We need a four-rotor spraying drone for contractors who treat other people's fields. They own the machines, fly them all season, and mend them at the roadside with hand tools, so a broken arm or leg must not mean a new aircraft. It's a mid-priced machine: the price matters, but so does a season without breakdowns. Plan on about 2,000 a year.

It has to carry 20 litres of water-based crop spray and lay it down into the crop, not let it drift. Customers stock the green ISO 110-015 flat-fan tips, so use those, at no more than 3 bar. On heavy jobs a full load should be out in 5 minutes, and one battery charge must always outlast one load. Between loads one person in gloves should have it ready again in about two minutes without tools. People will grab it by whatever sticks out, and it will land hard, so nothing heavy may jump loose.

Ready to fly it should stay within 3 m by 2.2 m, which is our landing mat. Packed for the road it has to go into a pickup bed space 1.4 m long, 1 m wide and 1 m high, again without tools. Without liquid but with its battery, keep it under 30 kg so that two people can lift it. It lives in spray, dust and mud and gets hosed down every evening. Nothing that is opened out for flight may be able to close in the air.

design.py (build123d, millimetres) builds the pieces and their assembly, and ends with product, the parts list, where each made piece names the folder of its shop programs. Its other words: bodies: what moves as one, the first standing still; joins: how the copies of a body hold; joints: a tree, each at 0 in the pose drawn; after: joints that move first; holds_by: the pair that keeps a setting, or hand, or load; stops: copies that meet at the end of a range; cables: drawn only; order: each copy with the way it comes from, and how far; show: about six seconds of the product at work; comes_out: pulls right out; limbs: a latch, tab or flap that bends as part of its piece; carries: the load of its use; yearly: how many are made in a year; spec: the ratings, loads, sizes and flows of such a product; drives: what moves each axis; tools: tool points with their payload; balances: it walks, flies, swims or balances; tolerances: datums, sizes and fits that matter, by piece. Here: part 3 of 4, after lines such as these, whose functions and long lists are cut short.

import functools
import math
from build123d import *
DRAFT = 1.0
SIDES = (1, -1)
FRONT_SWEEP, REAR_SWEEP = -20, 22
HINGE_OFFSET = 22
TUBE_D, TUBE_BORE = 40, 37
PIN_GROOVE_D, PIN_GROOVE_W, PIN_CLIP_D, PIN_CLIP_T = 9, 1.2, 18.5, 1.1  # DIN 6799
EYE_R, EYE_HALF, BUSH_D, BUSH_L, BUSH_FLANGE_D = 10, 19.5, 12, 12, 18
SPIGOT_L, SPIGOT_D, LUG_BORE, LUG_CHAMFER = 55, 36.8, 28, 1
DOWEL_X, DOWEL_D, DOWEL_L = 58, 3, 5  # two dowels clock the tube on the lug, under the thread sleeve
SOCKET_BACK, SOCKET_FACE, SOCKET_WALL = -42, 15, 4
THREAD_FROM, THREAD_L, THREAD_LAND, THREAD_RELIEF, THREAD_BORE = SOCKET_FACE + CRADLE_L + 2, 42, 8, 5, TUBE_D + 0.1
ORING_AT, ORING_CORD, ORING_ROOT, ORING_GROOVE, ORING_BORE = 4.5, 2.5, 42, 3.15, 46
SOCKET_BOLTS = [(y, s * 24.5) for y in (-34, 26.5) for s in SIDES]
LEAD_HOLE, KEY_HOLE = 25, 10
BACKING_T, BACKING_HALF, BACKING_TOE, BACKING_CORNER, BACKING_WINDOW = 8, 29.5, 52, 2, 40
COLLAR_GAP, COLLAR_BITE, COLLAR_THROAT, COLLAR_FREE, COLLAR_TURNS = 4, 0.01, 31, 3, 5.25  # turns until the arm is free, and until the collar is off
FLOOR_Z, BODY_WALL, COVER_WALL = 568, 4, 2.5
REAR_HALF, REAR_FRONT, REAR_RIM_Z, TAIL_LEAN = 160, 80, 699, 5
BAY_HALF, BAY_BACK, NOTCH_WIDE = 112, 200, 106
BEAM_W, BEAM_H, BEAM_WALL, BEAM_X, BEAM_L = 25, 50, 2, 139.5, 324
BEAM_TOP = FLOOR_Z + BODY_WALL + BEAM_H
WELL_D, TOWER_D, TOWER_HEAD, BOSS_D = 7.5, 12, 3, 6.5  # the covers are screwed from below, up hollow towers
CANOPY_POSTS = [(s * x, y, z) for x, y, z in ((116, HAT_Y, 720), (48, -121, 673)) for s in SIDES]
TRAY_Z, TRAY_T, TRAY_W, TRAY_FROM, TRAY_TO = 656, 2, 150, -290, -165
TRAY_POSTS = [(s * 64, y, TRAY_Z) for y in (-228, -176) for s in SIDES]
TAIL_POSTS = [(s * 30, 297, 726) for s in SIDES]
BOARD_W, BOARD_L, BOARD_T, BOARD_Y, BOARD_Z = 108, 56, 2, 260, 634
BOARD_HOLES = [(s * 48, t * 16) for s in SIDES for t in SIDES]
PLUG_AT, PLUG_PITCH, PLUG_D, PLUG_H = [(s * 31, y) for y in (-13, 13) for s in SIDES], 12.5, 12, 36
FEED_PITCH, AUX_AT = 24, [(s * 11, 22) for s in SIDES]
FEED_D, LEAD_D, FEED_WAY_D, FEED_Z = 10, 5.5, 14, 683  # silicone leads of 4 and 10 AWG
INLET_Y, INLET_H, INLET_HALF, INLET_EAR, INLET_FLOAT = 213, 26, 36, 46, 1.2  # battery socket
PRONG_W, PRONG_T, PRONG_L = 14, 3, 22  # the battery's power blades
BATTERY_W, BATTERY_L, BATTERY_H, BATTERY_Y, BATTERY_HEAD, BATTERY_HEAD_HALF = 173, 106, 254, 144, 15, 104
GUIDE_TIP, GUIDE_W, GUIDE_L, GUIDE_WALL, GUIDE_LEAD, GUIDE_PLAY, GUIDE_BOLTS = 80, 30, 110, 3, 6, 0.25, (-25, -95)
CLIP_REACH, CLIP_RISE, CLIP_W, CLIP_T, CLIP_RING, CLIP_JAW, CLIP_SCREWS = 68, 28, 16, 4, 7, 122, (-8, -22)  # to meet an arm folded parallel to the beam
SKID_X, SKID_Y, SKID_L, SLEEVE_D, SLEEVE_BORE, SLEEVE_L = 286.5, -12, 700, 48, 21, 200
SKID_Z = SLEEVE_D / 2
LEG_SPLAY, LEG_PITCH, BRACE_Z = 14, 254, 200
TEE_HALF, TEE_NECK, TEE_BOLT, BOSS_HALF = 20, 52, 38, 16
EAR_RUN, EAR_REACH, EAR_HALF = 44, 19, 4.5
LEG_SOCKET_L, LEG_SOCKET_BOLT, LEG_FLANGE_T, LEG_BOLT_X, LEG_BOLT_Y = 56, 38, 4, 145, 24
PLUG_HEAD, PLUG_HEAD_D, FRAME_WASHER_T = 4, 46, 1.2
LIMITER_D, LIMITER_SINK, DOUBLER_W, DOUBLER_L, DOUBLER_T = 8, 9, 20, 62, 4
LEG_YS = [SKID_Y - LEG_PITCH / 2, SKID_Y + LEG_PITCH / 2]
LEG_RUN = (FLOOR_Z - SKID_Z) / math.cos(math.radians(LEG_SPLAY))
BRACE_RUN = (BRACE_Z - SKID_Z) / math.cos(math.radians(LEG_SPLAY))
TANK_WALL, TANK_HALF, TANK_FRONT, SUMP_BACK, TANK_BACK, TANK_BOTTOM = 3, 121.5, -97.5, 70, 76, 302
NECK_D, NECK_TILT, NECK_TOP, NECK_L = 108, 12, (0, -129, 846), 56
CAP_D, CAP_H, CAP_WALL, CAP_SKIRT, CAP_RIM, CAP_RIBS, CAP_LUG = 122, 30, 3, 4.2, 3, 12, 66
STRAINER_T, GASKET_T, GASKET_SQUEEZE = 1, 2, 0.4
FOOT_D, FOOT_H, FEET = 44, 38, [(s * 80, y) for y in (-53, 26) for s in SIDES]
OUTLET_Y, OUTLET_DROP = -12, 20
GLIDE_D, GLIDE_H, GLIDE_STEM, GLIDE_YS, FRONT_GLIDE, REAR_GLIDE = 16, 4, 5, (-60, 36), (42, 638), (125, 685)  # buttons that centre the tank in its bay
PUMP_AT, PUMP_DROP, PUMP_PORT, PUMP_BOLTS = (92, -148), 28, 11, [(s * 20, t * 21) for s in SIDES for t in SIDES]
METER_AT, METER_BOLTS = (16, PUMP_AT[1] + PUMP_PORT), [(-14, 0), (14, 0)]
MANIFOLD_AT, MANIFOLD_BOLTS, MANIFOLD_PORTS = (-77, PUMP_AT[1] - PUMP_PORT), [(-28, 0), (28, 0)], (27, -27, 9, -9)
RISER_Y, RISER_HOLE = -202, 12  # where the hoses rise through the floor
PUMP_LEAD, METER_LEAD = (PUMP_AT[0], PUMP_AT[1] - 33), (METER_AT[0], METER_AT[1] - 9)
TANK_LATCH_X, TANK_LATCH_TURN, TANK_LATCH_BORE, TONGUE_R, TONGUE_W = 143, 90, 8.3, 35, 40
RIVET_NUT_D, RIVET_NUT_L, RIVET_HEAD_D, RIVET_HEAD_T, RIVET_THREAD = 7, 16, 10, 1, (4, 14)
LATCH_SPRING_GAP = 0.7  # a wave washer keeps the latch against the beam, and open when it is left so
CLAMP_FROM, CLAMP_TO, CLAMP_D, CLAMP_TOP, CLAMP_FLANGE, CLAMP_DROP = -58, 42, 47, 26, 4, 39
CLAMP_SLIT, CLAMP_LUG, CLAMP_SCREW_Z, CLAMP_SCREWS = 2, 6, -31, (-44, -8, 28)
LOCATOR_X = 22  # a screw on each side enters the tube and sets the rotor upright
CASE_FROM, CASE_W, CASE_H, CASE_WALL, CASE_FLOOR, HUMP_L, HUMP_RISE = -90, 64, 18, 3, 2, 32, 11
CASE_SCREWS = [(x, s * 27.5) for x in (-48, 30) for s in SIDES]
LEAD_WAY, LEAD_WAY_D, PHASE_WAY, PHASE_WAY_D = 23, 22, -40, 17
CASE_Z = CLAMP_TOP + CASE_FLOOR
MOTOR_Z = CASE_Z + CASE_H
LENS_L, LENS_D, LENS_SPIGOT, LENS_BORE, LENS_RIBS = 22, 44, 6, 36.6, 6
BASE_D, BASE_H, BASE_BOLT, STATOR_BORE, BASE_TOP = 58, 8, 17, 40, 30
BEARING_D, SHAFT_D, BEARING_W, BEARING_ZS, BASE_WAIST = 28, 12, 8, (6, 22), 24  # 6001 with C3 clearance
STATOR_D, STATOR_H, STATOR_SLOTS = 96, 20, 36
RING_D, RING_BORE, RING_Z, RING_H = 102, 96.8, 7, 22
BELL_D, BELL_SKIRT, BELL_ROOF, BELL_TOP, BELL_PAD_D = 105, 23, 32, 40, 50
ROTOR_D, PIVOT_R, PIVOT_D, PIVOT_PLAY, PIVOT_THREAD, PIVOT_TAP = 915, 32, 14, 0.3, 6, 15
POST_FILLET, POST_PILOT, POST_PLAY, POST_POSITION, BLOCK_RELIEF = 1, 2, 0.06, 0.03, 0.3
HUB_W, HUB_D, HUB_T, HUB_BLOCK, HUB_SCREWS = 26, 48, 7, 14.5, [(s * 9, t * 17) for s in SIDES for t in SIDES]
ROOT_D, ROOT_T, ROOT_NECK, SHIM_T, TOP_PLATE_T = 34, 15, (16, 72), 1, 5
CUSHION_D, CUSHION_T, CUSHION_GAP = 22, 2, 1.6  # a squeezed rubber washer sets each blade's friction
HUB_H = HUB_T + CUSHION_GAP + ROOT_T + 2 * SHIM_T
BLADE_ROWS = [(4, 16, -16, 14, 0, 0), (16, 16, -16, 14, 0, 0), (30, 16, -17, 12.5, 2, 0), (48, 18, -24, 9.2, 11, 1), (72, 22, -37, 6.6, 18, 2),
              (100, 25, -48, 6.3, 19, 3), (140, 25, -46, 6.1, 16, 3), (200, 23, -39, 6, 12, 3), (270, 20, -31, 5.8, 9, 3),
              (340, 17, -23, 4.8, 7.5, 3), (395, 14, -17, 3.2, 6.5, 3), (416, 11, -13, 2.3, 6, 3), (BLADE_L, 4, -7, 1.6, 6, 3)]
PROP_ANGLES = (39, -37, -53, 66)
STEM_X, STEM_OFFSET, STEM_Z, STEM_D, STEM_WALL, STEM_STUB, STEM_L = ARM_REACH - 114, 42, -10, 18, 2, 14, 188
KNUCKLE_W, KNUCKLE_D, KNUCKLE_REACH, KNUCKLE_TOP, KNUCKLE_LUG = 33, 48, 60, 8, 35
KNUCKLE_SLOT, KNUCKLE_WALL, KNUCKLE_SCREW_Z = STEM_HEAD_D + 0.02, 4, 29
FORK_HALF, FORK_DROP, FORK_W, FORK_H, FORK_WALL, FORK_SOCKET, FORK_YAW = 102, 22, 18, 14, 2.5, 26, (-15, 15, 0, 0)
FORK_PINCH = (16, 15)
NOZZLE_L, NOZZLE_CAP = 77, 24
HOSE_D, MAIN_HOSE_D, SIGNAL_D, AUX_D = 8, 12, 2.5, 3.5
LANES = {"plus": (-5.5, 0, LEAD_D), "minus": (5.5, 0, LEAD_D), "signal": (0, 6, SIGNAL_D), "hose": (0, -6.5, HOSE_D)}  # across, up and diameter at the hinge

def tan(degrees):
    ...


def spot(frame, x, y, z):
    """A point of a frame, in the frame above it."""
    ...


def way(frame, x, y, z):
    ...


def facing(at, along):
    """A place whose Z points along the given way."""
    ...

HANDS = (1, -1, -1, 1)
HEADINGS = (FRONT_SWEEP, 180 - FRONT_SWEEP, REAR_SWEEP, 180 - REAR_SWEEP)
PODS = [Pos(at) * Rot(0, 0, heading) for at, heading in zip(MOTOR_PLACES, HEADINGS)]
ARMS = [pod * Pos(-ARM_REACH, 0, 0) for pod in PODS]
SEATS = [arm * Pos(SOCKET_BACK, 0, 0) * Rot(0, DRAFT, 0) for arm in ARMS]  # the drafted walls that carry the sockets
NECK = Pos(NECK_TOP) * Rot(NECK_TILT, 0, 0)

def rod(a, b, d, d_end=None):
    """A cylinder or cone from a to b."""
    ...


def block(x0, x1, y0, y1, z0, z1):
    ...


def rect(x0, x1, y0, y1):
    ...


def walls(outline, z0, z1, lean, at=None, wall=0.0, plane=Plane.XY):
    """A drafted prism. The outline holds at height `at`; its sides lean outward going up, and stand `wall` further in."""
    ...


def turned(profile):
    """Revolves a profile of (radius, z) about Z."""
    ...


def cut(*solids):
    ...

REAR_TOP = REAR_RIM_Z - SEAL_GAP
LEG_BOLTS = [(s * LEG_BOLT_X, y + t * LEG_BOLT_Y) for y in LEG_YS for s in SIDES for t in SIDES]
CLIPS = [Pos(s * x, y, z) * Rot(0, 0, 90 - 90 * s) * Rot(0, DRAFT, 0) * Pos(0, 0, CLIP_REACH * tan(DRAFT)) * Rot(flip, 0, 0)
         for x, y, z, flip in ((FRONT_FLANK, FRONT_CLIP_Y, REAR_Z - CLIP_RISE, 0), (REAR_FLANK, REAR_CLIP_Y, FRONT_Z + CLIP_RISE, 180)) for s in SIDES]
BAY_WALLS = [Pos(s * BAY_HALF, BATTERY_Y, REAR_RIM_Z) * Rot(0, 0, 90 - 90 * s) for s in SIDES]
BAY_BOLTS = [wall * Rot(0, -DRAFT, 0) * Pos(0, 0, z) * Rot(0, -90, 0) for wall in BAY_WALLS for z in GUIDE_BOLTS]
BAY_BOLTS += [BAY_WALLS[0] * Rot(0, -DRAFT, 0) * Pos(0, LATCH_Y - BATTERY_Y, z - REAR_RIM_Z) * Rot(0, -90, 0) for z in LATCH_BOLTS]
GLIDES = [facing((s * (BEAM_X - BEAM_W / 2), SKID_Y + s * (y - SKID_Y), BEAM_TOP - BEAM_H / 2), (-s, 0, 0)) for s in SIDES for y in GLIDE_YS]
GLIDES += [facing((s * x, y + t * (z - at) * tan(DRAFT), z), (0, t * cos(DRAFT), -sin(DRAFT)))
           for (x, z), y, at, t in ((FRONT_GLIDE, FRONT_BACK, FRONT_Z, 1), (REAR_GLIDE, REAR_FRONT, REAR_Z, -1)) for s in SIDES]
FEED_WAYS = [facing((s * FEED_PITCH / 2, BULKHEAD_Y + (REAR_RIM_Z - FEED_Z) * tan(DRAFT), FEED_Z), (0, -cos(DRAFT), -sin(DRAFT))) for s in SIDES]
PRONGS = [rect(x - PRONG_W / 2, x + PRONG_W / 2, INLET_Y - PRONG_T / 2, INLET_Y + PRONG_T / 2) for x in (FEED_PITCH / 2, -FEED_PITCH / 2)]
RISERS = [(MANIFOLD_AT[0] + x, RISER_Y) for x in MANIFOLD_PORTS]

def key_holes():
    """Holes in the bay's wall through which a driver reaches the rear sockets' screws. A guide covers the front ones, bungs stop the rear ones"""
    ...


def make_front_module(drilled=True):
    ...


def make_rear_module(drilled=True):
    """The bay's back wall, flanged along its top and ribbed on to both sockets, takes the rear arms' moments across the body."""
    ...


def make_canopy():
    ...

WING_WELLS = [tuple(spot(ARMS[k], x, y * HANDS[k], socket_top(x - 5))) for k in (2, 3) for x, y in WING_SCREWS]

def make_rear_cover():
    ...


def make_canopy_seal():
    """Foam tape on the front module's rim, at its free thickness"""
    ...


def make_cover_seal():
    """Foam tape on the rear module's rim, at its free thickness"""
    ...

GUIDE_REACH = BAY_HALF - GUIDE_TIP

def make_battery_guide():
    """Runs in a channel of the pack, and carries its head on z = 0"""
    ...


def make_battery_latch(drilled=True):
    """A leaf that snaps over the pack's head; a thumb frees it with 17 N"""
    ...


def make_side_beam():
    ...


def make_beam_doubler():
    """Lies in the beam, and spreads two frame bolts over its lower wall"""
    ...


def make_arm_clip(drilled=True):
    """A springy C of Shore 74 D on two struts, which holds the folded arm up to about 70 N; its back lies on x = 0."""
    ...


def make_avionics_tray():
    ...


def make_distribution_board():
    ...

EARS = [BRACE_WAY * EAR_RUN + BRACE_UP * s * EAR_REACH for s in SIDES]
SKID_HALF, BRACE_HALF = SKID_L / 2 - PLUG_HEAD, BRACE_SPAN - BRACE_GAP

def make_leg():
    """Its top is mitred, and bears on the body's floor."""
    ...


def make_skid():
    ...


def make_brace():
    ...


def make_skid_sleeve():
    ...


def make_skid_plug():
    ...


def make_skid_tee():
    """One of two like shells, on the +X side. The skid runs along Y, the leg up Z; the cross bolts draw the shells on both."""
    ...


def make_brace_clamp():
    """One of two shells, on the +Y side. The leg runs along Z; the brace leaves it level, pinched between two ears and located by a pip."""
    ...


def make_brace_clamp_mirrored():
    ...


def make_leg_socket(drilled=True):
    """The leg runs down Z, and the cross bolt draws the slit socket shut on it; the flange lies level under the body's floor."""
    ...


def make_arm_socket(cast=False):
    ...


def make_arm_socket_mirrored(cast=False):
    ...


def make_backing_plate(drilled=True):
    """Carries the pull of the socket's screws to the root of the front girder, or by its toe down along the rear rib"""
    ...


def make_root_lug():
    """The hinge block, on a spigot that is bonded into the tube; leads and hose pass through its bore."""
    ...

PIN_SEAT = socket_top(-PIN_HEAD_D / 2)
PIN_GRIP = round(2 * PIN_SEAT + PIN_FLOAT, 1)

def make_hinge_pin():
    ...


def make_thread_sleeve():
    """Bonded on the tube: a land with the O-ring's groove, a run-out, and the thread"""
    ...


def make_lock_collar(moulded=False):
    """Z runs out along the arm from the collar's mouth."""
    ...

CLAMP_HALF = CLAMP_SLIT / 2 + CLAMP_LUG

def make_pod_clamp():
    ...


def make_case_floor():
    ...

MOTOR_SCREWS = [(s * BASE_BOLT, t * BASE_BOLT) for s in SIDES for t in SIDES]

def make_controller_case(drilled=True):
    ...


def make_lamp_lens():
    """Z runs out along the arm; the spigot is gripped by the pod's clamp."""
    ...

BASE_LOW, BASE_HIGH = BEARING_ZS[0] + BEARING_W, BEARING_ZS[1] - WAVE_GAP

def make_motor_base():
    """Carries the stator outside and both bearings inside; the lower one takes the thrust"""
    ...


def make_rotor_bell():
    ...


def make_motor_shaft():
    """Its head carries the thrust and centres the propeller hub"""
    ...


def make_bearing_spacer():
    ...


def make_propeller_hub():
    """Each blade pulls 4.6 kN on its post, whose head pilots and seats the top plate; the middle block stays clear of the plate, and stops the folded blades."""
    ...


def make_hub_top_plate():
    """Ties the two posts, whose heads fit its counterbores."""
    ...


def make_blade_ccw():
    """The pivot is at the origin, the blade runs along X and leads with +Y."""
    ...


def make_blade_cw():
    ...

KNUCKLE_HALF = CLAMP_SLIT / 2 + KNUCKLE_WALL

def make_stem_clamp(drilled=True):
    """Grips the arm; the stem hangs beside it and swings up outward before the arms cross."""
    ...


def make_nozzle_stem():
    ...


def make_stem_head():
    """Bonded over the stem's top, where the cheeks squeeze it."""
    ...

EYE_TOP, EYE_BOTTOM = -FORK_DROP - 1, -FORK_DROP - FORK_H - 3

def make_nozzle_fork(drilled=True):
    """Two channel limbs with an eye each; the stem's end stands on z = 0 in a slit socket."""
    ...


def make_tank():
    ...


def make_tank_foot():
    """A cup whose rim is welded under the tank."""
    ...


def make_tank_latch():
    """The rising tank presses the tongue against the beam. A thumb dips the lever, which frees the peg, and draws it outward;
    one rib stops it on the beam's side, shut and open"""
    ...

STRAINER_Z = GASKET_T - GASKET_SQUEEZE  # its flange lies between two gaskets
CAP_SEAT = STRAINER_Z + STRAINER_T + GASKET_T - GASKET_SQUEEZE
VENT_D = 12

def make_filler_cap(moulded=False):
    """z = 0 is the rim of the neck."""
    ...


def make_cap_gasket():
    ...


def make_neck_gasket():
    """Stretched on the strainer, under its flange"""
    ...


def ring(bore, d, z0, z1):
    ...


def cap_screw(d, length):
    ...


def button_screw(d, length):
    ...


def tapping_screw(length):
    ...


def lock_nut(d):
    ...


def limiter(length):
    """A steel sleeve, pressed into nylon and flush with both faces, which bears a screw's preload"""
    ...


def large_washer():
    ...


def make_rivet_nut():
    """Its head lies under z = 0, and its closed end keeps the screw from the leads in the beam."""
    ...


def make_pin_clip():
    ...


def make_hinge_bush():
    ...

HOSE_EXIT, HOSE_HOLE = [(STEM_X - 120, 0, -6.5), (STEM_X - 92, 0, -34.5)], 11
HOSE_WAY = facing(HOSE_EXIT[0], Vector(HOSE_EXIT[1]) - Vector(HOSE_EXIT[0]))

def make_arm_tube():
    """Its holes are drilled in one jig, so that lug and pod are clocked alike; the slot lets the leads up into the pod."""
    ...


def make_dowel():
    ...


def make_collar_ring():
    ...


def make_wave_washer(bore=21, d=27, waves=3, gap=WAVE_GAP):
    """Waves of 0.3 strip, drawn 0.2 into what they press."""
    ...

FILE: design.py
def make_stator():
    with BuildPart() as part:
        with BuildSketch():
            Circle(STATOR_D / 2)
            Circle(STATOR_BORE / 2, mode=Mode.SUBTRACT)
            with PolarLocations(STATOR_D / 2, STATOR_SLOTS):
                Rectangle(6, 2, mode=Mode.SUBTRACT)
        extrude(amount=STATOR_H)
        add(ring(62, 88, -2.5, STATOR_H + 2.5))
    return part.part


def make_speed_controller():
    with BuildPart() as part:
        add(block(CASE_FROM + 7, 6, -21, 21, 0, 11))
        add([rod((CASE_FROM + x, -19, 16), (CASE_FROM + x, 19, 16), 10.5) for x in (12.5, 23.5)])
    return part.part


def grommet(hole_d, bore, wall):
    r, lip = hole_d / 2, hole_d / 2 + 1.5
    with BuildPart() as part:
        add(turned([(bore / 2, -1.2), (r + 0.6, -1.2), (r + 0.6, 0), (r, 0), (r, wall), (lip, wall), (lip, wall + 1.2), (bore / 2, wall + 1.2)]))
    return part.part


def make_wall_grommet():
    """Split, so that it closes round the leads and the hose; it grips and seals them where they leave the body."""
    with BuildPart() as part:
        add([grommet(LEAD_HOLE, 2, BODY_WALL), rod((0, 0, -1.2), (0, 0, BODY_WALL + 1.2), 4)])
        cut(*[rod((y, z, -2), (y, z, BODY_WALL + 2), d + 0.2) for y, z, d in LANES.values()])
    return part.part


def make_lug_bush():
    """A rounded mouth for the lug's bore, over which the leads bend when the arm folds."""
    r = LUG_BORE / 2
    with BuildPart() as part:
        add(turned([(r - 2, -1.5), (r + 2, -1.5), (r + 2, 0), (r + 0.05, 0), (r + 0.05, 7), (r - 0.5, 8), (r - 1, 8), (r - 2, 5)]))
        fillet(part.edges().group_by(Axis.Z)[0].filter_by(GeomType.CIRCLE).sort_by(SortBy.RADIUS)[0], 2.5)
    return part.part


def make_beam_bush():
    w, h = BEAM_W - 2 * BEAM_WALL, BEAM_H - 2 * BEAM_WALL
    with BuildPart() as part:
        add([block(-BEAM_W / 2, BEAM_W / 2, -BEAM_H / 2, BEAM_H / 2, 0, 1.5), block(-w / 2 - 0.04, w / 2 + 0.04, -h / 2 - 0.04, h / 2 + 0.04, -3.5, 0)])
        cut(block(1.2 - w / 2, w / 2 - 1.2, 1.2 - h / 2, h / 2 - 1.2, -4, 2))
        fillet(part.faces().sort_by(Axis.Z)[-1].inner_wires()[0].edges(), 1.2)
    return part.part


def make_bung():
    with BuildPart() as part:
        add(rod((0, 0, 0), (0, 0, 8), KEY_HOLE + 0.2, KEY_HOLE + 0.8))
    return part.part


def make_lead_bush():
    with BuildPart() as part:
        add([ring(LEAD_WAY_D - 2, LEAD_WAY_D + 0.5, -5, CASE_FLOOR), ring(LEAD_WAY_D - 2, LEAD_WAY_D + 2, CASE_FLOOR, CASE_FLOOR + 1)])
    return part.part


def make_lamp():
    with BuildPart() as part:
        add(rod((0, 0, 0), (0, 0, 1.6), LENS_BORE - 0.42))
        with PolarLocations(9, 4):
            add(rod((0, 0, 1.6), (0, 0, 5), 7, 4))
    return part.part


NOZZLE_SHANK = EYE_TOP - EYE_BOTTOM


def make_nozzle_body():
    """Hangs under the fork's eye; the anti-drip valve stands out along X."""
    end = NOZZLE_CAP - NOZZLE_L
    with BuildPart() as part:
        add(turned([(2, NOZZLE_SHANK + 6), (6, NOZZLE_SHANK + 6), (6, 0), (9.5, 0), (9.5, -7), (7, -9), (7, end + 8), (10, end + 6), (10, end), (7, end), (7, end - 8), (2, end - 8)]))
        valve = turned([(0, 4), (8, 4), (8, 9), (12, 11), (14, 12), (14, 21), (11, 27), (6, 28), (6, 36), (0, 36)])
        add(valve.moved(Pos(0, 0, -31) * Rot(0, 90, 0)))
    return part.part


def make_nozzle_cap():
    with BuildPart() as part:
        add(turned([(7, 0), (12.5, 0), (13.5, -3), (13.5, -12), (10, -18), (6, -20), (5, -NOZZLE_CAP), (0.6, -NOZZLE_CAP), (2, -8), (7, -8)]))
        add([block(-1.5, 1.5, s * 12, s * 17, -13, -1) for s in SIDES])
    return part.part


def make_nozzle_inlet():
    with BuildPart() as part:
        with BuildSketch():
            RegularPolygon(8, 6, major_radius=False)
        extrude(amount=8)
        add(turned([(0, 8), (6.5, 8), (6.5, 12), (7.5, 12), (7.5, 14), (0, 14)]))
        cut(rod((0, 0, 0), (0, 0, 7), 12), rod((0, 0, 0), (0, 0, 14), HOSE_D))
    return part.part


TEE_AT, TEE_ARM = (0, 20.5, 27), 19


def make_hose_tee():
    """A push-in tee whose tab goes under the fork's pinch screw."""
    x, y, z = TEE_AT
    with BuildPart() as part:
        add([rod((-TEE_ARM, y, z), (TEE_ARM, y, z), 14), rod(TEE_AT, (x, y, z + TEE_ARM), 13.5)])
        add([block(12, 21, 5.03, 8, FORK_PINCH[1] - 5, z + 3), block(12, TEE_ARM - 1, 8, y - 5, z - 3, z + 3)])
        cut(rod((-TEE_ARM, y, z), (TEE_ARM, y, z), HOSE_D + 0.2), rod(TEE_AT, (x, y, z + TEE_ARM), HOSE_D), rod((FORK_PINCH[0], 4, FORK_PINCH[1]), (FORK_PINCH[0], 9, FORK_PINCH[1]), 3.4))
    return part.part


HOSE_GRIP = 10
PUMP_MOUTH, METER_MOUTH, MANIFOLD_MOUTH, OUTLET_MOUTH = -34, 26, 44, -17


def link_hose(x):
    """A straight hose from one of the pump's ports to the mouth at x."""
    return ring(8, MAIN_HOSE_D, x - HOSE_GRIP, PUMP_AT[0] + PUMP_MOUTH + HOSE_GRIP)


def make_pump():
    """Hangs from z = 0. Inlet and outlet look along -X."""
    z = -PUMP_DROP
    with BuildPart() as part:
        add([block(-25, 25, -26, 26, -10, 0), block(-24, 24, -25, 25, z - 23, -10), rod((0, -25, z), (0, -40, z), 46), rod((0, -40, z), (0, -61, z), 40)])
        for y in (PUMP_PORT, -PUMP_PORT):
            add(rod((-24, y, z), (PUMP_MOUTH, y, z), 17))
            cut(rod((PUMP_MOUTH, y, z), (4, y, z), 8), rod((PUMP_MOUTH, y, z), (PUMP_MOUTH + HOSE_GRIP, y, z), MAIN_HOSE_D))
        cut(rod((0, -PUMP_PORT, z), (0, PUMP_PORT, z), 7), rod((0, -30, z), (0, -62, z), 8.05), *[rod((x, y, 1), (x, y, -9.5), 4) for x, y in PUMP_BOLTS])
    return part.part


def make_pump_rotor():
    with BuildPart() as part:
        add(turned([(0, 31), (4, 31), (4, 61.05), (20.5, 61.05), (20.5, 40.5), (24, 40.5), (24, 63), (22, 65), (0, 65)]))
    return part.part


METER_INLET = (-10, 0, -48)


def make_flow_meter():
    z = -PUMP_DROP
    with BuildPart() as part:
        add([block(-20, 20, -14, 14, -10, 0), rod((0, -13, z + 4), (0, 13, z + 4), 36), rod((10, 0, z), (METER_MOUTH, 0, z), 17), rod((-10, 0, z), METER_INLET, 17)])
        cut(rod((-12, 0, z), (METER_MOUTH, 0, z), 8), rod((METER_MOUTH - HOSE_GRIP, 0, z), (METER_MOUTH, 0, z), MAIN_HOSE_D), rod((-10, 0, z), METER_INLET, 7.8))
        cut(*[rod((x, y, 1), (x, y, -8), 3) for x, y in METER_BOLTS])
    return part.part


def make_manifold():
    """Hangs from z = 0, so that every joint of the pressure side is outside the body. The inlet looks along +X, the outlets along -Y."""
    z = -PUMP_DROP
    with BuildPart() as part:
        add([rod((-36, 0, z), (MANIFOLD_MOUTH, 0, z), 18), block(-34, 34, -5, 5, z, 0), *[rod((x, 0, z), (x, OUTLET_MOUTH, z), 13) for x in MANIFOLD_PORTS]])
        cut(rod((-33, 0, z), (MANIFOLD_MOUTH, 0, z), 9), rod((MANIFOLD_MOUTH - HOSE_GRIP, 0, z), (MANIFOLD_MOUTH, 0, z), MAIN_HOSE_D))
        cut(*[rod((x, 0, z), (x, OUTLET_MOUTH, z), 6) for x in MANIFOLD_PORTS], *[rod((x, y, 1), (x, y, -8), 3) for x, y in MANIFOLD_BOLTS])
    return part.part


def make_tank_outlet():
    with BuildPart() as part:
        add(turned([(0, TANK_WALL), (8, TANK_WALL), (8, 0), (17, 0), (17, -5), (11, -7), (11, -OUTLET_DROP - 9), (0, -OUTLET_DROP - 9)]))
        add(rod((0, 0, -OUTLET_DROP), (0, -24, -OUTLET_DROP), 17))
        cut(rod((0, 0, 4), (0, 0, -OUTLET_DROP - 5), 11), rod((0, 0, -OUTLET_DROP), (0, -25, -OUTLET_DROP), 9))
    return part.part


def make_tank_glide():
    r, stem = GLIDE_D / 2, GLIDE_STEM / 2 + 0.15
    with BuildPart() as part:
        add(turned([(0, -4.5), (stem - 0.6, -4.5), (stem, -3.5), (stem, 0), (r, 0), (r, 1), (r - 2, GLIDE_H - 1), (r - 5, GLIDE_H), (0, GLIDE_H)]))
    return part.part


def make_strainer():
    r = NECK_D / 2 - TANK_WALL - 1
    with BuildPart() as part:
        add(turned([(NECK_D / 2 - 0.5, 0), (NECK_D / 2 - 0.5, STRAINER_T), (r - 1, STRAINER_T), (r - 9, -59), (0, -59), (0, -60), (r - 8, -60), (r, 0)]))
        with BuildSketch(Plane.XY.offset(-61)):
            with PolarLocations(25, 6):
                Circle(10)
        extrude(amount=3, mode=Mode.SUBTRACT)
    return part.part


def make_vent_valve():
    with BuildPart() as part:
        r = VENT_D / 2 + 0.1
        add(turned([(1, -8), (r - 0.5, -8), (r + 0.6, -CAP_WALL), (r, -CAP_WALL), (r, 0), (10, 0), (10, 3), (7, 5), (1, 5)]))
    return part.part


def make_battery():
    """z = 0 is the underside of its head, which lies on the guides. Its two channels flare at the foot."""
    foot, half = BATTERY_HEAD - BATTERY_H, GUIDE_W / 2 + GUIDE_PLAY
    channel = rect(GUIDE_TIP - GUIDE_PLAY, BAY_HALF, BATTERY_Y - half, BATTERY_Y + half)
    with BuildPart() as part:
        with BuildSketch():
            with Locations((0, BATTERY_Y)):
                RectangleRounded(BATTERY_W, BATTERY_L, 8)
        extrude(amount=foot)
        chamfer(part.edges().group_by(Axis.Z)[0], 4)
        way_in = walls(channel, foot + 3 * GUIDE_LEAD, 0, 0).fuse(walls(channel, foot - 1, foot + 3 * GUIDE_LEAD, -20, foot + 3 * GUIDE_LEAD))
        cut(way_in, way_in.mirror(Plane.YZ))
        with BuildSketch():
            with Locations((0, BATTERY_Y)):
                RectangleRounded(2 * BATTERY_HEAD_HALF, BATTERY_L, 8)
            with Locations((0, INLET_Y - 10)):
                RectangleRounded(2 * INLET_HALF, 40, 4)
        extrude(amount=BATTERY_HEAD)
        with BuildSketch(Plane.XZ.offset(-BATTERY_Y + 10)):
            with Locations((0, BATTERY_HEAD)):
                RectangleRounded(130, 44, 14)
                RectangleRounded(112, 30, 8, mode=Mode.SUBTRACT)
            split(bisect_by=Plane.XZ.offset(-BATTERY_HEAD), keep=Keep.BOTTOM)
        extrude(amount=-20)
        for prong in PRONGS:
            add([walls(prong, 3 - PRONG_L, 0, 0), walls(prong, -PRONG_L, 3 - PRONG_L, 20, 3 - PRONG_L)])
    return part.part


INLET_Z = REAR_TOP - BODY_WALL
CONTACT, CONTACT_ZS = rect(-9, 9, -4, 4), (-20, -2.5)


def make_battery_socket():
    """Hangs from z = 0, under the bulkhead's flange. Its contacts float, so that the guides alone hold the pack."""
    with BuildPart() as part:
        add([block(-INLET_HALF, INLET_HALF, -9, 9, -INLET_H, 0), block(-INLET_EAR - 5, INLET_EAR + 5, -6, 6, -3, 0)])
        for s, prong in zip(SIDES, PRONGS):
            x, z = s * FEED_PITCH / 2, FEED_Z - INLET_Z
            cut(walls(prong, -3, 0, 0, wall=-INLET_FLOAT).moved(Pos(0, -INLET_Y, 0)), walls(CONTACT, *CONTACT_ZS, 0, wall=-INLET_FLOAT).moved(Pos(x, 0, 0)))
            cut(rod((x, 0, z), (x, 9, z), FEED_D + 0.2), rod((s * INLET_EAR, 0, 0), (s * INLET_EAR, 0, -3), 3.4))
    return part.part


def make_socket_contact():
    low, high = CONTACT_ZS
    slot = rect(-PRONG_W / 2 - 0.1, PRONG_W / 2 + 0.1, -PRONG_T / 2, PRONG_T / 2)
    with BuildPart() as part:
        add(walls(CONTACT, low, high, 0))
        cut(walls(slot, low + 2, high, 0), walls(slot, high - 2, high, 30))
    return part.part


def make_power_plug():
    """Two bullet connectors, mated. Their housings differ by pole, and slide apart to pass the pod's bush one at a time."""
    with BuildPart() as part:
        with BuildSketch():
            with GridLocations(0, PLUG_PITCH, 1, 2):
                Circle(PLUG_D / 2)
            Rectangle(4, PLUG_PITCH)
        extrude(amount=PLUG_H)
    return part.part


def module_case(w, length, h, r=4):
    with BuildPart() as part:
        with BuildSketch():
            RectangleRounded(w, length, r)
        extrude(amount=h)
        chamfer(part.edges().group_by(Axis.Z)[-1], 1.5)
    return part.part


CONTROLLER_W, CONTROLLER_L, PORT_OUT, PORT_Z = 72, 54, 6, 8
SIDE_PORTS, FRONT_PORTS, BACK_PORT = (-14, 4, 18), (-31, 0, 31), 16


def make_flight_controller():
    """With a keyed, latching plug in each of its sockets."""
    x, y, z0, z1 = CONTROLLER_W / 2 + PORT_OUT, CONTROLLER_L / 2 + PORT_OUT, PORT_Z - 2.5, PORT_Z + 2.5
    with BuildPart() as part:
        add(module_case(CONTROLLER_W, CONTROLLER_L, 18))
        add([block(-x, x, at - 4, at + 4, z0, z1) for at in SIDE_PORTS] + [block(at - 4, at + 4, -y, 0, z0, z1) for at in FRONT_PORTS])
        add(block(BACK_PORT - 4, BACK_PORT + 4, 0, y, z0, z1))
    return part.part


# ---------------------------------------------------------------- places

FOUR = range(4)
CONTROLLER_AT, POWER_MODULE_AT, RECEIVER_AT, ANTENNA_AT = (0, -200), (-48, -266), (48, -266), (0, -264)
DECK_Z = TRAY_Z + TRAY_T
UP, DOWN = Vector(0, 0, 1), Vector(0, 0, -1)
FLIP = Rot(180, 0, 0)
ALONG_X, AGAINST_X, ALONG_Y, AGAINST_Y = Rot(0, 90, 0), Rot(0, -90, 0), Rot(-90, 0, 0), Rot(90, 0, 0)  # these turn Z that way

HANDED = [arm * (FLIP if hand < 0 else Location()) for arm, hand in zip(ARMS, HANDS)]
PLATES = [seat * (FLIP if hand < 0 else Location()) * Pos(-BODY_WALL - BACKING_T, 0, 0) * Location(Plane.YZ) for seat, hand in zip(SEATS, HANDS)]
# The left plates are turned over, so that the toes point up in the front module and down in the rear one.
BACKINGS = [plate * (Pos(0, 0, BACKING_T) * FLIP if s < 0 else Location()) for plate, s in zip(PLATES, SIDES * 2)]
PINS = [arm * Pos(0, hand * HINGE_OFFSET, PIN_SEAT) for arm, hand in zip(ARMS, HANDS)]
MOTORS = [pod * Pos(0, 0, MOTOR_Z) for pod in PODS]
ROTORS = [motor * Rot(0, 0, angle - heading) for motor, angle, heading in zip(MOTORS, PROP_ANGLES, HEADINGS)]
HUBS = [rotor * Pos(0, 0, BELL_TOP) for rotor in ROTORS]
PIVOTS = [hub * Rot(0, 0, turn) * Pos(PIVOT_R, 0, 0) for hub in HUBS for turn in (0, 180)]
BLADES = [pivot * Pos(0, 0, HUB_H - SHIM_T - ROOT_T / 2) for pivot in PIVOTS]
KNUCKLES = [arm * Pos(STEM_X, 0, 0) * Rot(0, 0, 90 - 90 * hand) for arm, hand in zip(ARMS, HANDS)]
STEMS = [knuckle * Pos(0, -STEM_OFFSET, STEM_Z) for knuckle in KNUCKLES]
FORKS = [stem * Pos(0, 0, STEM_STUB - STEM_L) * Rot(0, 0, yaw) for stem, yaw in zip(STEMS, FORK_YAW)]
NOZZLES = [fork * Rot(0, 0, turn) * Pos(FORK_HALF, 0, EYE_BOTTOM) for fork in FORKS for turn in (0, 180)]
LEGS = [Pos(s * SKID_X, y, SKID_Z) * Rot(0, 0, 90 - 90 * s) * Rot(0, -LEG_SPLAY, 0) for y in LEG_YS for s in SIDES]
SKIDS = [Pos(s * SKID_X, SKID_Y, SKID_Z) * Rot(0, -s * LEG_SPLAY, 0) * ALONG_Y for s in SIDES]
SKID_ENDS = [skid * Rot(turn, 0, 0) * Pos(0, 0, SKID_HALF) for skid in SKIDS for turn in (0, 180)]
BRACES = [Pos(0, y, BRACE_Z) * AGAINST_X for y in LEG_YS]
BRACE_ENDS = [leg * Pos(0, 0, BRACE_RUN) for leg in LEGS]
OUTBOARD = [AGAINST_Y if leg.position.Y < SKID_Y else ALONG_Y for leg in LEGS]
# for each leg: through skid, leg's foot, leg at the brace, and leg socket
GEAR_BOLTS = [place for leg, end, turn in zip(LEGS, BRACE_ENDS, OUTBOARD) for place in (
    leg * AGAINST_X, leg * Pos(0, 0, TEE_BOLT) * AGAINST_X, Pos(end.position) * turn, leg * Pos(0, 0, LEG_RUN - LEG_SOCKET_BOLT) * ALONG_X)]
EAR_BOLTS = [Pos(spot(end, *ear)) * turn for end, turn in zip(BRACE_ENDS, OUTBOARD) for ear in EARS]
BEAMS = [Pos(s * BEAM_X, SKID_Y, BEAM_TOP - BEAM_H / 2) * Rot(0, 0, 90 - 90 * s) for s in SIDES]
BEAM_ENDS = [Pos(beam.position) * Pos(0, t * BEAM_L / 2, 0) * Rot(-90 * t, 0, 0) for beam in BEAMS for t in (-1, 1)]
DOUBLERS = [Pos(s * BEAM_X, y, BEAM_TOP - BEAM_H + BEAM_WALL) * Rot(0, 0, 90 - 90 * s) for s in SIDES for y in LEG_YS]
BUNGS = [facing(h["at"], h["along"]) for h in key_holes()[:4]]
DOWELS = [arm * Pos(DOWEL_X, 0, 0) * turn * Pos(0, 0, TUBE_D / 2 - 0.2 - DOWEL_L) for arm in ARMS for turn in (ALONG_Y, AGAINST_Y)]
LOCATORS = [pod * Pos(LOCATOR_X, 0, 0) * turn * Pos(0, 0, CLAMP_D / 2) for pod in PODS for turn in (ALONG_Y, AGAINST_Y)]
INLET_BOLTS = [Pos(s * INLET_EAR, INLET_Y, REAR_TOP) for s in SIDES]
CLIP_BOLTS = [clip * Pos(0, 0, z) * ALONG_X for clip in CLIPS for z in CLIP_SCREWS]
PUMP, METER, MANIFOLD = (Pos(*at, FLOOR_Z) for at in (PUMP_AT, METER_AT, MANIFOLD_AT))
BOARD = Pos(0, BOARD_Y, BOARD_Z)
INSIDE_Z = FLOOR_Z + BODY_WALL
FEET_AT = [Pos(x, y, TANK_BOTTOM + abs(x) * tan(DRAFT)) * Rot(0, -math.copysign(DRAFT, x), 0) for x, y in FEET]
TANK_LATCHES = [beam * Pos(TANK_LATCH_X - BEAM_X, 0, -BEAM_H / 2) for beam in BEAMS]
LATCH_PIVOTS = [latch * Pos(0, 0, -RIVET_HEAD_T - BODY_WALL) for latch in TANK_LATCHES]  # the lower ends of their sleeves


def copies(places, piece):
    return [place * piece for place in places]


if __name__ == "__main__":
    assembly = Compound(children=[
        Location() * make_front_module(),  # Front module-1
        Location() * make_rear_module(),  # Rear module-1
        *copies(BEAMS, make_side_beam()),  # Side beam
        *copies(DOUBLERS, make_beam_doubler()),  # Beam doubler
        *copies(BEAM_ENDS, make_beam_bush()),  # Beam bush
        Location() * make_canopy(),  # Canopy-1
        Location() * make_rear_cover(),  # Rear cover-1
        Location() * make_canopy_seal(),  # Canopy seal-1
        Location() * make_cover_seal(),  # Cover seal-1
        *copies(BUNGS, make_bung()),  # Bung
        *copies([seat * Pos(-BODY_WALL, 0, 0) * Location(Plane.YZ) for seat in SEATS], make_wall_grommet()),  # Wall grommet
        *copies([Pos(x, y, FLOOR_Z) for x, y in (*RISERS, PUMP_LEAD)], grommet(RISER_HOLE, HOSE_D + 0.6, BODY_WALL)),  # Floor grommet
        *copies([place * Pos(0, 0, -BODY_WALL) for place in FEED_WAYS], grommet(FEED_WAY_D, FEED_D + 0.2, BODY_WALL)),  # Feed grommet
        *copies(BAY_WALLS, make_battery_guide()),  # Battery guide
        Location() * make_battery_latch(),  # Battery latch-1
        *copies([bolt * Pos(0, 0, BODY_WALL) for bolt in BAY_BOLTS], button_screw(4, 16)),  # Bay screw
        *copies([bolt * FLIP * Pos(0, 0, BODY_WALL) for bolt in BAY_BOLTS], lock_nut(4)),  # Bay nut
        *copies([Pos(x, y, z - TOWER_HEAD) * FLIP for x, y, z in CANOPY_POSTS + TAIL_POSTS], tapping_screw(9.5)),  # Cover screw
        *copies([Pos(x, y, z + COVER_WALL) for x, y, z in WING_WELLS], cap_screw(3, 8)),  # Wing screw
        *copies(CLIPS, make_arm_clip()),  # Arm clip
        *copies([bolt * Pos(0, 0, CLIP_T) for bolt in CLIP_BOLTS], button_screw(4, 16)),  # Clip screw
        *copies([bolt * FLIP * Pos(0, 0, BODY_WALL) for bolt in CLIP_BOLTS], lock_nut(4)),  # Clip nut
        *copies([leg * Pos(0, 0, LEG_RUN) for leg in LEGS], make_leg_socket()),  # Leg socket
        *copies([Pos(x, y, FLOOR_Z - LEG_FLANGE_T) for x, y in LEG_BOLTS], limiter(LEG_FLANGE_T + BODY_WALL)),  # Frame sleeve
        *copies([Pos(x, y, INSIDE_Z + BEAM_WALL + DOUBLER_T) for x, y in LEG_BOLTS], cap_screw(5, 25)),  # Frame bolt
        *copies([Pos(x, y, FLOOR_Z - LEG_FLANGE_T) * FLIP for x, y in LEG_BOLTS], large_washer()),  # Frame washer
        *copies([Pos(x, y, FLOOR_Z - LEG_FLANGE_T - FRAME_WASHER_T) * FLIP for x, y in LEG_BOLTS], lock_nut(5)),  # Frame nut
        *copies(LEGS, make_leg()),  # Leg
        *copies([leg * Rot(0, 0, turn) for leg in LEGS for turn in (0, 180)], make_skid_tee()),  # Skid tee
        *copies(BRACE_ENDS, make_brace_clamp()),  # Brace clamp
        *copies(BRACE_ENDS, make_brace_clamp_mirrored()),  # Mirrored brace clamp
        *copies(BRACES, make_brace()),  # Brace
        *copies(SKIDS, make_skid()),  # Skid
        *copies([end * Pos(0, 0, -SLEEVE_L) for end in SKID_ENDS], make_skid_sleeve()),  # Skid sleeve
        *copies(SKID_ENDS, make_skid_plug()),  # Skid plug
        *copies([bolt * Pos(0, 0, BOSS_HALF) for bolt in GEAR_BOLTS], button_screw(4, 40)),  # Gear bolt
        *copies([bolt * FLIP * Pos(0, 0, BOSS_HALF) for bolt in GEAR_BOLTS], lock_nut(4)),  # Gear nut
        *copies([bolt * Pos(0, 0, EAR_HALF) for bolt in EAR_BOLTS], button_screw(4, 16)),  # Ear screw
        *copies([bolt * FLIP * Pos(0, 0, EAR_HALF) for bolt in EAR_BOLTS], lock_nut(4)),  # Ear nut
        *copies([ARMS[0], ARMS[3]], make_arm_socket()),  # Arm socket
        *copies([ARMS[1], ARMS[2]], make_arm_socket_mirrored()),  # Mirrored arm socket
        *copies(BACKINGS, make_backing_plate()),  # Backing plate
        *copies([plate * Pos(y, z, BACKING_T) for plate in PLATES for y, z in SOCKET_BOLTS], limiter(BODY_WALL)),  # Socket sleeve
        *copies([plate * Pos(y, z, 0) * FLIP for plate in PLATES for y, z in SOCKET_BOLTS], cap_screw(5, 25)),  # Socket screw
        *copies(PINS, make_hinge_pin()),  # Hinge pin
        *copies([pin * Pos(0, 0, -PIN_GRIP - (PIN_GROOVE_W + PIN_CLIP_T) / 2) * Rot(0, 0, 180) for pin in PINS], make_pin_clip()),  # Pin clip
        *copies(HANDED, make_root_lug()),  # Root lug
        *copies([arm * Pos(-EYE_R, 0, 0) * ALONG_X for arm in ARMS], make_lug_bush()),  # Lug bush
        *copies(DOWELS, make_dowel()),  # Lug dowel
        *copies([arm * Pos(0, HINGE_OFFSET, 0) * Rot(turn, 0, 0) * Pos(0, 0, EYE_HALF) for arm in HANDED for turn in (0, 180)], make_hinge_bush()),  # Hinge bush
        *copies(ARMS, make_arm_tube()),  # Arm tube
        *copies([arm * HOSE_WAY for arm in ARMS], ring(HOSE_D + 0.2, HOSE_HOLE + 0.6, 11, 27)),  # Hose sleeve
        *copies([arm * Pos(THREAD_FROM, 0, 0) * ALONG_X for arm in ARMS], make_thread_sleeve()),  # Thread sleeve
        *copies([arm * Pos(THREAD_FROM + ORING_AT, 0, 0) * ALONG_X for arm in ARMS], make_collar_ring()),  # Collar ring
        *copies([arm * Pos(SOCKET_FACE + COLLAR_GAP, 0, 0) * ALONG_X for arm in ARMS], make_lock_collar()),  # Lock collar
        *copies(PODS, make_pod_clamp()),  # Pod clamp
        *copies([pod * Pos(x, CLAMP_HALF, CLAMP_SCREW_Z) * ALONG_Y for pod in PODS for x in CLAMP_SCREWS], cap_screw(4, 14)),  # Pod clamp screw
        *copies(LOCATORS, button_screw(4, 6)),  # Locating screw
        *copies([pod * Pos(0, 0, CLAMP_TOP) for pod in PODS], make_case_floor()),  # Case floor
        *copies([pod * Pos(0, 0, CASE_Z) for pod in PODS], make_controller_case()),  # Controller case
        *copies([pod * Pos(LEAD_WAY, 0, CLAMP_TOP) for pod in PODS], make_lead_bush()),  # Lead bush
        *copies([motor * Pos(PHASE_WAY, 0, -CASE_WALL) for motor in MOTORS], grommet(PHASE_WAY_D, 12.5, CASE_WALL)),  # Grommet
        *copies([pod * Pos(0, 0, CASE_Z) for pod in PODS], make_speed_controller()),  # Speed controller
        *copies([pod * Pos(x, y, CLAMP_TOP - CLAMP_FLANGE) * FLIP for pod in PODS for x, y in CASE_SCREWS], cap_screw(4, 16)),  # Case screw
        *copies([pod * Pos(CLAMP_TO, 0, 0) * ALONG_X for pod in PODS], make_lamp_lens()),  # Lamp lens
        *copies([pod * Pos(CLAMP_TO + 4, 0, 0) * ALONG_X for pod in PODS], make_lamp()),  # Lamp
        *copies(MOTORS, make_motor_base()),  # Motor base

        *copies([motor * Pos(x, y, -CASE_WALL) * FLIP for motor in MOTORS for x, y in MOTOR_SCREWS], button_screw(4, 10)),  # Motor screw
        *copies([motor * Pos(0, 0, BASE_H) for motor in MOTORS], make_stator()),  # Stator
        *copies([motor * Pos(0, 0, z) for motor in MOTORS for z in BEARING_ZS], ring(17.7, BEARING_D, 0, BEARING_W)),  # Bearing outer ring
        *copies([motor * Pos(0, 0, z) for motor in MOTORS for z in BEARING_ZS], ring(SHAFT_D, 17.1, 0, BEARING_W)),  # Bearing inner ring
        *copies([motor * Pos(0, 0, BEARING_ZS[0] + BEARING_W) for motor in MOTORS], make_bearing_spacer()),  # Bearing spacer
        *copies([motor * Pos(0, 0, BASE_HIGH) for motor in MOTORS], make_wave_washer()),  # Wave washer
        *copies(ROTORS, make_motor_shaft()),  # Motor shaft
        *copies([motor * Pos(0, 0, BEARING_ZS[0] - 1.6) for motor in MOTORS], ring(6.4, 16, 0, 1.6)),  # Shaft washer
        *copies([motor * Pos(0, 0, BEARING_ZS[0] - 1.6) * FLIP for motor in MOTORS], button_screw(6, 12)),  # Shaft screw
        *copies(ROTORS, make_rotor_bell()),  # Rotor bell
        *copies([rotor * Pos(0, 0, RING_Z) for rotor in ROTORS], ring(RING_BORE, RING_D, 0, RING_H)),  # Magnet ring
        *copies(HUBS, make_propeller_hub()),  # Propeller hub
        *copies([hub * Pos(x, y, HUB_T) for hub in HUBS for x, y in HUB_SCREWS], cap_screw(4, 14)),  # Hub screw
        *copies([hub * Pos(0, 0, HUB_H) for hub in HUBS], make_hub_top_plate()),  # Hub top plate
        *copies([pivot * Pos(0, 0, HUB_T + CUSHION_GAP) for pivot in PIVOTS], ring(PIVOT_D + 2 * POST_FILLET, CUSHION_D, -CUSHION_T, 0)),  # Blade cushion
        *copies([pivot * Pos(0, 0, z) for pivot in PIVOTS for z in (HUB_T + CUSHION_GAP, HUB_H - SHIM_T)], ring(PIVOT_D + 0.2, HUB_W, 0, SHIM_T)),  # Blade washer
        *copies([pivot * Pos(0, 0, HUB_H + TOP_PLATE_T) for pivot in PIVOTS], button_screw(6, 16)),  # Pivot screw
        *copies(BLADES[:2] + BLADES[6:], make_blade_cw()),  # Clockwise blade
        *copies(BLADES[2:6], make_blade_ccw()),  # Anticlockwise blade
        *copies(KNUCKLES, make_stem_clamp()),  # Stem clamp
        *copies([knuckle * Pos(0, KNUCKLE_HALF, KNUCKLE_SCREW_Z) * ALONG_Y for knuckle in KNUCKLES], cap_screw(4, 16)),  # Stem clamp screw
        *copies([knuckle * Pos(0, -KNUCKLE_HALF, KNUCKLE_SCREW_Z) * AGAINST_Y for knuckle in KNUCKLES], lock_nut(4)),  # Stem clamp nut
        *copies(STEMS, make_nozzle_stem()),  # Nozzle stem
        *copies(STEMS, make_stem_head()),  # Stem head
        *copies([stem * ALONG_X * Pos(0, 0, KNUCKLE_W / 2) for stem in STEMS], button_screw(4, 40)),  # Stem bolt
        *copies([stem * AGAINST_X * Pos(0, 0, KNUCKLE_W / 2) for stem in STEMS], lock_nut(4)),  # Stem nut
        *copies(FORKS, make_nozzle_fork()),  # Nozzle fork
        *copies(FORKS, make_hose_tee()),  # Hose tee
        *copies([fork * Pos(FORK_PINCH[0], 8, FORK_PINCH[1]) * ALONG_Y for fork in FORKS], cap_screw(3, 20)),  # Fork screw
        *copies([fork * Pos(FORK_PINCH[0], -5.02, FORK_PINCH[1]) * AGAINST_Y for fork in FORKS], lock_nut(3)),  # Fork nut
        *copies(NOZZLES, make_nozzle_body()),  # Nozzle body
        *copies([nozzle * Pos(0, 0, NOZZLE_CAP - NOZZLE_L) for nozzle in NOZZLES], make_nozzle_cap()),  # Nozzle cap
        *copies([nozzle * Pos(0, 0, NOZZLE_SHANK) for nozzle in NOZZLES], make_nozzle_inlet()),  # Nozzle inlet
        PUMP * make_pump(),  # Pump-1
        PUMP * Pos(0, 0, -PUMP_DROP) * AGAINST_Y * make_pump_rotor(),  # Pump rotor-1
        *copies([PUMP * Pos(x, y, BODY_WALL) for x, y in PUMP_BOLTS], cap_screw(4, 12)),  # Pump screw
        MANIFOLD * make_manifold(),  # Manifold-1
        *copies([MANIFOLD * Pos(x, y, BODY_WALL) for x, y in MANIFOLD_BOLTS], cap_screw(3, 10)),  # Manifold screw
        Pos(0, MANIFOLD_AT[1], FLOOR_Z - PUMP_DROP) * ALONG_X * link_hose(MANIFOLD_AT[0] + MANIFOLD_MOUTH),  # Pressure hose-1
        Pos(0, METER_AT[1], FLOOR_Z - PUMP_DROP) * ALONG_X * link_hose(METER_AT[0] + METER_MOUTH),  # Link hose-1
        METER * make_flow_meter(),  # Flow meter-1
        *copies([METER * Pos(x, y, BODY_WALL) for x, y in METER_BOLTS], cap_screw(3, 10)),  # Meter screw
        Pos(0, 0, TRAY_Z) * make_avionics_tray(),  # Avionics tray-1
        *copies([Pos(x, y, DECK_Z) for x, y, _ in TRAY_POSTS], tapping_screw(9.5)),  # Tray screw
        Pos(*CONTROLLER_AT, DECK_Z) * make_flight_controller(),  # Flight controller-1
        Pos(*POWER_MODULE_AT, DECK_Z) * module_case(42, 34, 14),  # Power module-1
        Pos(*RECEIVER_AT, DECK_Z) * module_case(42, 34, 12),  # Receiver-1
        Pos(*ANTENNA_AT, DECK_Z) * module_case(46, 46, 16, 22),  # Satellite antenna-1
        BOARD * make_distribution_board(),  # Distribution board-1
        *copies([BOARD * Pos(x, y, BOARD_T) for x, y in BOARD_HOLES], tapping_screw(9.5)),  # Board screw
        *copies([BOARD * Pos(x, y, BOARD_T) for x, y in PLUG_AT], make_power_plug()),  # Power plug
        Pos(0, INLET_Y, INLET_Z) * make_battery_socket(),  # Battery socket-1
        *copies([Pos(s * FEED_PITCH / 2, INLET_Y, INLET_Z) for s in SIDES], make_socket_contact()),  # Socket contact
        *copies(INLET_BOLTS, cap_screw(3, 12)),  # Battery socket screw
        *copies([bolt * FLIP * Pos(0, 0, BODY_WALL + 3) for bolt in INLET_BOLTS], lock_nut(3)),  # Battery socket nut
        Pos(0, 0, REAR_RIM_Z) * make_battery(),  # Battery-1
        *copies(GLIDES, make_tank_glide()),  # Tank glide
        *copies(TANK_LATCHES, make_tank_latch()),  # Tank latch
        *copies(TANK_LATCHES, make_rivet_nut()),  # Latch rivet nut
        *copies(LATCH_PIVOTS, limiter(BODY_WALL)),  # Latch sleeve
        *copies(LATCH_PIVOTS, make_wave_washer(9, 15, 2, LATCH_SPRING_GAP)),  # Latch wave washer
        *copies([pivot * FLIP for pivot in LATCH_PIVOTS], large_washer()),  # Latch washer
        *copies([pivot * FLIP * Pos(0, 0, FRAME_WASHER_T) for pivot in LATCH_PIVOTS], cap_screw(5, 16)),  # Latch screw
        Location() * make_tank(),  # Tank-1
        *copies(FEET_AT, make_tank_foot()),  # Tank foot
        Pos(0, OUTLET_Y, TANK_BOTTOM) * make_tank_outlet(),  # Tank outlet-1
        NECK * Pos(0, 0, STRAINER_Z) * make_strainer(),  # Strainer-1
        NECK * Pos(0, 0, -GASKET_SQUEEZE) * make_neck_gasket(),  # Neck gasket-1
        NECK * make_filler_cap(),  # Filler cap-1
        NECK * Pos(0, 0, CAP_SEAT - GASKET_T) * make_cap_gasket(),  # Cap gasket-1
        NECK * Pos(0, 0, CAP_SEAT + CAP_WALL) * make_vent_valve(),  # Vent valve-1
    ])


# ---------------------------------------------------------------- product

ARM_NAMES = ("front right", "front left", "rear right", "rear left")
LATCH_NAMES = ("right tank latch", "left tank latch")
SOCKETS = ("Arm socket-1", "Mirrored arm socket-1", "Mirrored arm socket-2", "Arm socket-2")
BLADE_COPIES = [f"{kind} blade-{n}" for kind, n in (("Clockwise", 1), ("Clockwise", 2), *[("Anticlockwise", n) for n in (1, 2, 3, 4)], ("Clockwise", 3), ("Clockwise", 4))]
FOLDS = [90 + abs(sweep) for sweep in (FRONT_SWEEP, FRONT_SWEEP, REAR_SWEEP, REAR_SWEEP)]
COLLAR_LOOSE, COLLAR_OFF = 360 * COLLAR_FREE, 360 * COLLAR_TURNS
BLADE_FOLD = round(math.degrees(math.atan2(HUB_W / 2, HUB_BLOCK - PIVOT_R) - math.asin(BLADE_ROWS[1][1] / math.hypot(HUB_W / 2, PIVOT_R - HUB_BLOCK))), 1)
NYLON, BLACK, ORANGE, SILVER, DARK = "PA6-GF30", "#26282b plastic", "#f5821f plastic", "aluminium", "#1e1f22 anodised"


def xyz(v):
    return [round(c, 4) for c in Vector(v)]


def of(name, k=0, count=1):
    """The copies of a piece that belong to unit k, which has `count` of them."""
    return [f"{name}-{k * count + n + 1}" for n in range(count)]


def one(name, k):
    return f"{name}-{k + 1}"


def made(folder, material, finish, **more):
    return {"folder": folder, "material": material, "finish": finish, **more}


def bought(name, material, finish, grams, **more):
    return {"bought": name, "material": material, "finish": finish, "grams": grams, **more}


def fastener(name):
    return {"bought": name, "material": "stainless steel 304", "finish": "stainless steel"}


def locked(name):
    """A screw that goes into tapped metal, and so has no lock nut."""
    return fastener(f"{name} with thread-locking patch")


def patched(name):
    """A screw into tapped metal beside ASA or PC, which adhesive would crack: it is held by friction alone, and can be undone for service."""
    return fastener(f"{name} with nylon patch DIN 267-28")


def thread(male, d, pitch, a, b):
    return {"male": male, "d": d, "pitch": pitch, "from": xyz(a), "to": xyz(b)}


def put(names, toward, travel):
    return {"put": [names] if isinstance(names, str) else names, "from": xyz(toward), "travel": travel}


def group(name, first, *steps):
    return {"group": name, "steps": [{"put": [first] if isinstance(first, str) else first}, *steps]}


def bolted(bolt, nut, place, length):
    """A bolt from +Z of its place, and its nut from the other side."""
    return [put(bolt, way(place, 0, 0, 1), length + 5), put(nut, way(place, 0, 0, -1), 10)]


def gear_bolt(leg, n):
    k = 4 * leg + n
    return bolted(one("Gear bolt", k), one("Gear nut", k), GEAR_BOLTS[k], 40)


def module_steps(name, arms, screw_way):
    """The rear sockets' screws come in from the bay, through its key holes."""
    steps = [{"put": [name]}]
    for k in arms:
        out = way(SEATS[k], 1, 0, 0)
        steps += [put(of("Socket sleeve", k, 4), out, 10), put(one("Wall grommet", k), out, 10), put(SOCKETS[k], out, 20),
                  {"put": [one("Backing plate", k)], "path": [xyz(out * -6), [0, 0, 130]]},
                  put(of("Socket screw", k, 4), -out, screw_way), put(one("Arm clip", k), way(CLIPS[k], 1, 0, 0), 20)]
        for n in (2 * k, 2 * k + 1):
            steps += bolted(one("Clip screw", n), one("Clip nut", n), CLIP_BOLTS[n], 16)
    return steps


def bay_steps():
    steps = [put(one("Bung", n), way(bung, 0, 0, -1), 12) for n, bung in enumerate(BUNGS)]
    steps += [put(one("Feed grommet", n), way(place, 0, 0, 1), 10) for n, place in enumerate(FEED_WAYS)]
    steps += [put(["Battery guide-1", "Battery latch-1"], (-1, 0, 0), 10), put("Battery guide-2", (1, 0, 0), 10)]
    steps += [step for n, bolt in enumerate(BAY_BOLTS) for step in bolted(one("Bay screw", n), one("Bay nut", n), bolt, GUIDE_REACH + 16)]
    steps += [put(["Battery socket-1", *of("Socket contact", 0, 2)], DOWN, 30)]
    return steps + [step for n, bolt in enumerate(INLET_BOLTS) for step in bolted(one("Battery socket screw", n), one("Battery socket nut", n), bolt, 12)]


def frame_steps():
    steps = [*module_steps("Front module-1", (0, 1), 27), put(of("Floor grommet", 0, 5), UP, 100)]
    for side in (0, 1):
        fittings = [put(one(name, 2 * side + n), (0, 2 * n - 1, 0), travel) for name, travel in (("Beam doubler", 70), ("Beam bush", 10)) for n in (0, 1)]
        steps += [group(f"beam {side + 1}", one("Side beam", side), put(one("Latch rivet nut", side), DOWN, 20), *fittings), put(f"@beam {side + 1}", (0, 1, 0), 80)]
    steps += [{"group": "tail", "steps": [*module_steps("Rear module-1", (2, 3), 95), *bay_steps()]}, put("@tail", (0, 1, 0), 80),
              put(of("Leg socket", 0, 4), DOWN, 20), put(of("Frame sleeve", 0, 8), DOWN, 12), put(of("Frame bolt", 0, 8), UP, 150),
              put(of("Frame washer", 0, 8), DOWN, 15), put(of("Frame nut", 0, 8), DOWN, 15)]
    for row in (0, 1):
        right, left = 2 * row, 2 * row + 1
        for n in (right, left):
            steps += [put(one("Leg", n), way(LEGS[n], 0, 0, -1), 65), *gear_bolt(n, 3)]
        steps += [put([one("Brace clamp", right), one("Mirrored brace clamp", left)], (0, 1, 0), 20), put(one("Brace", row), (0, -1, 0), 30),
                  put([one("Mirrored brace clamp", right), one("Brace clamp", left)], (0, -1, 0), 20), *gear_bolt(right, 2), *gear_bolt(left, 2)]
        steps += [step for n in range(4 * row, 4 * row + 4) for step in bolted(one("Ear screw", n), one("Ear nut", n), EAR_BOLTS[n], 16)]
    for side in (0, 1):
        out, legs = way(LEGS[side], 1, 0, 0), (side, side + 2)
        steps += [group(f"skid {side + 1}", one("Skid", side), *[put(one(name, 2 * side + n), (0, 1 - 2 * n, 0), travel) for name, travel in (("Skid sleeve", 210), ("Skid plug", 20)) for n in (0, 1)]),
                  put([one("Skid tee", 2 * n + 1) for n in legs], -out, 20), put(f"@skid {side + 1}", out, 40), put([one("Skid tee", 2 * n) for n in legs], out, 20),
                  *[step for n in legs for bolt in (0, 1) for step in gear_bolt(n, bolt)]]
    return steps


def equipment_steps():
    plugged = [[-12, 0, 0], [0, 0, -50]]
    return [put(["Pump-1", "Pump rotor-1"], DOWN, 30), put(of("Pump screw", 0, 4), UP, 100), put(["Link hose-1", "Pressure hose-1"], (-1, 0, 0), 15),
            {"put": ["Manifold-1", "Flow meter-1"], "path": plugged}, put([*of("Manifold screw", 0, 2), *of("Meter screw", 0, 2)], UP, 100),
            put("Avionics tray-1", UP, 120), put(of("Tray screw", 0, 4), UP, 100),
            put(["Flight controller-1", "Power module-1", "Receiver-1", "Satellite antenna-1"], UP, 100),
            group("board", "Distribution board-1", put(of("Power plug", 0, 4), UP, 10)), put("@board", UP, 100), put(of("Board screw", 0, 4), UP, 80)]
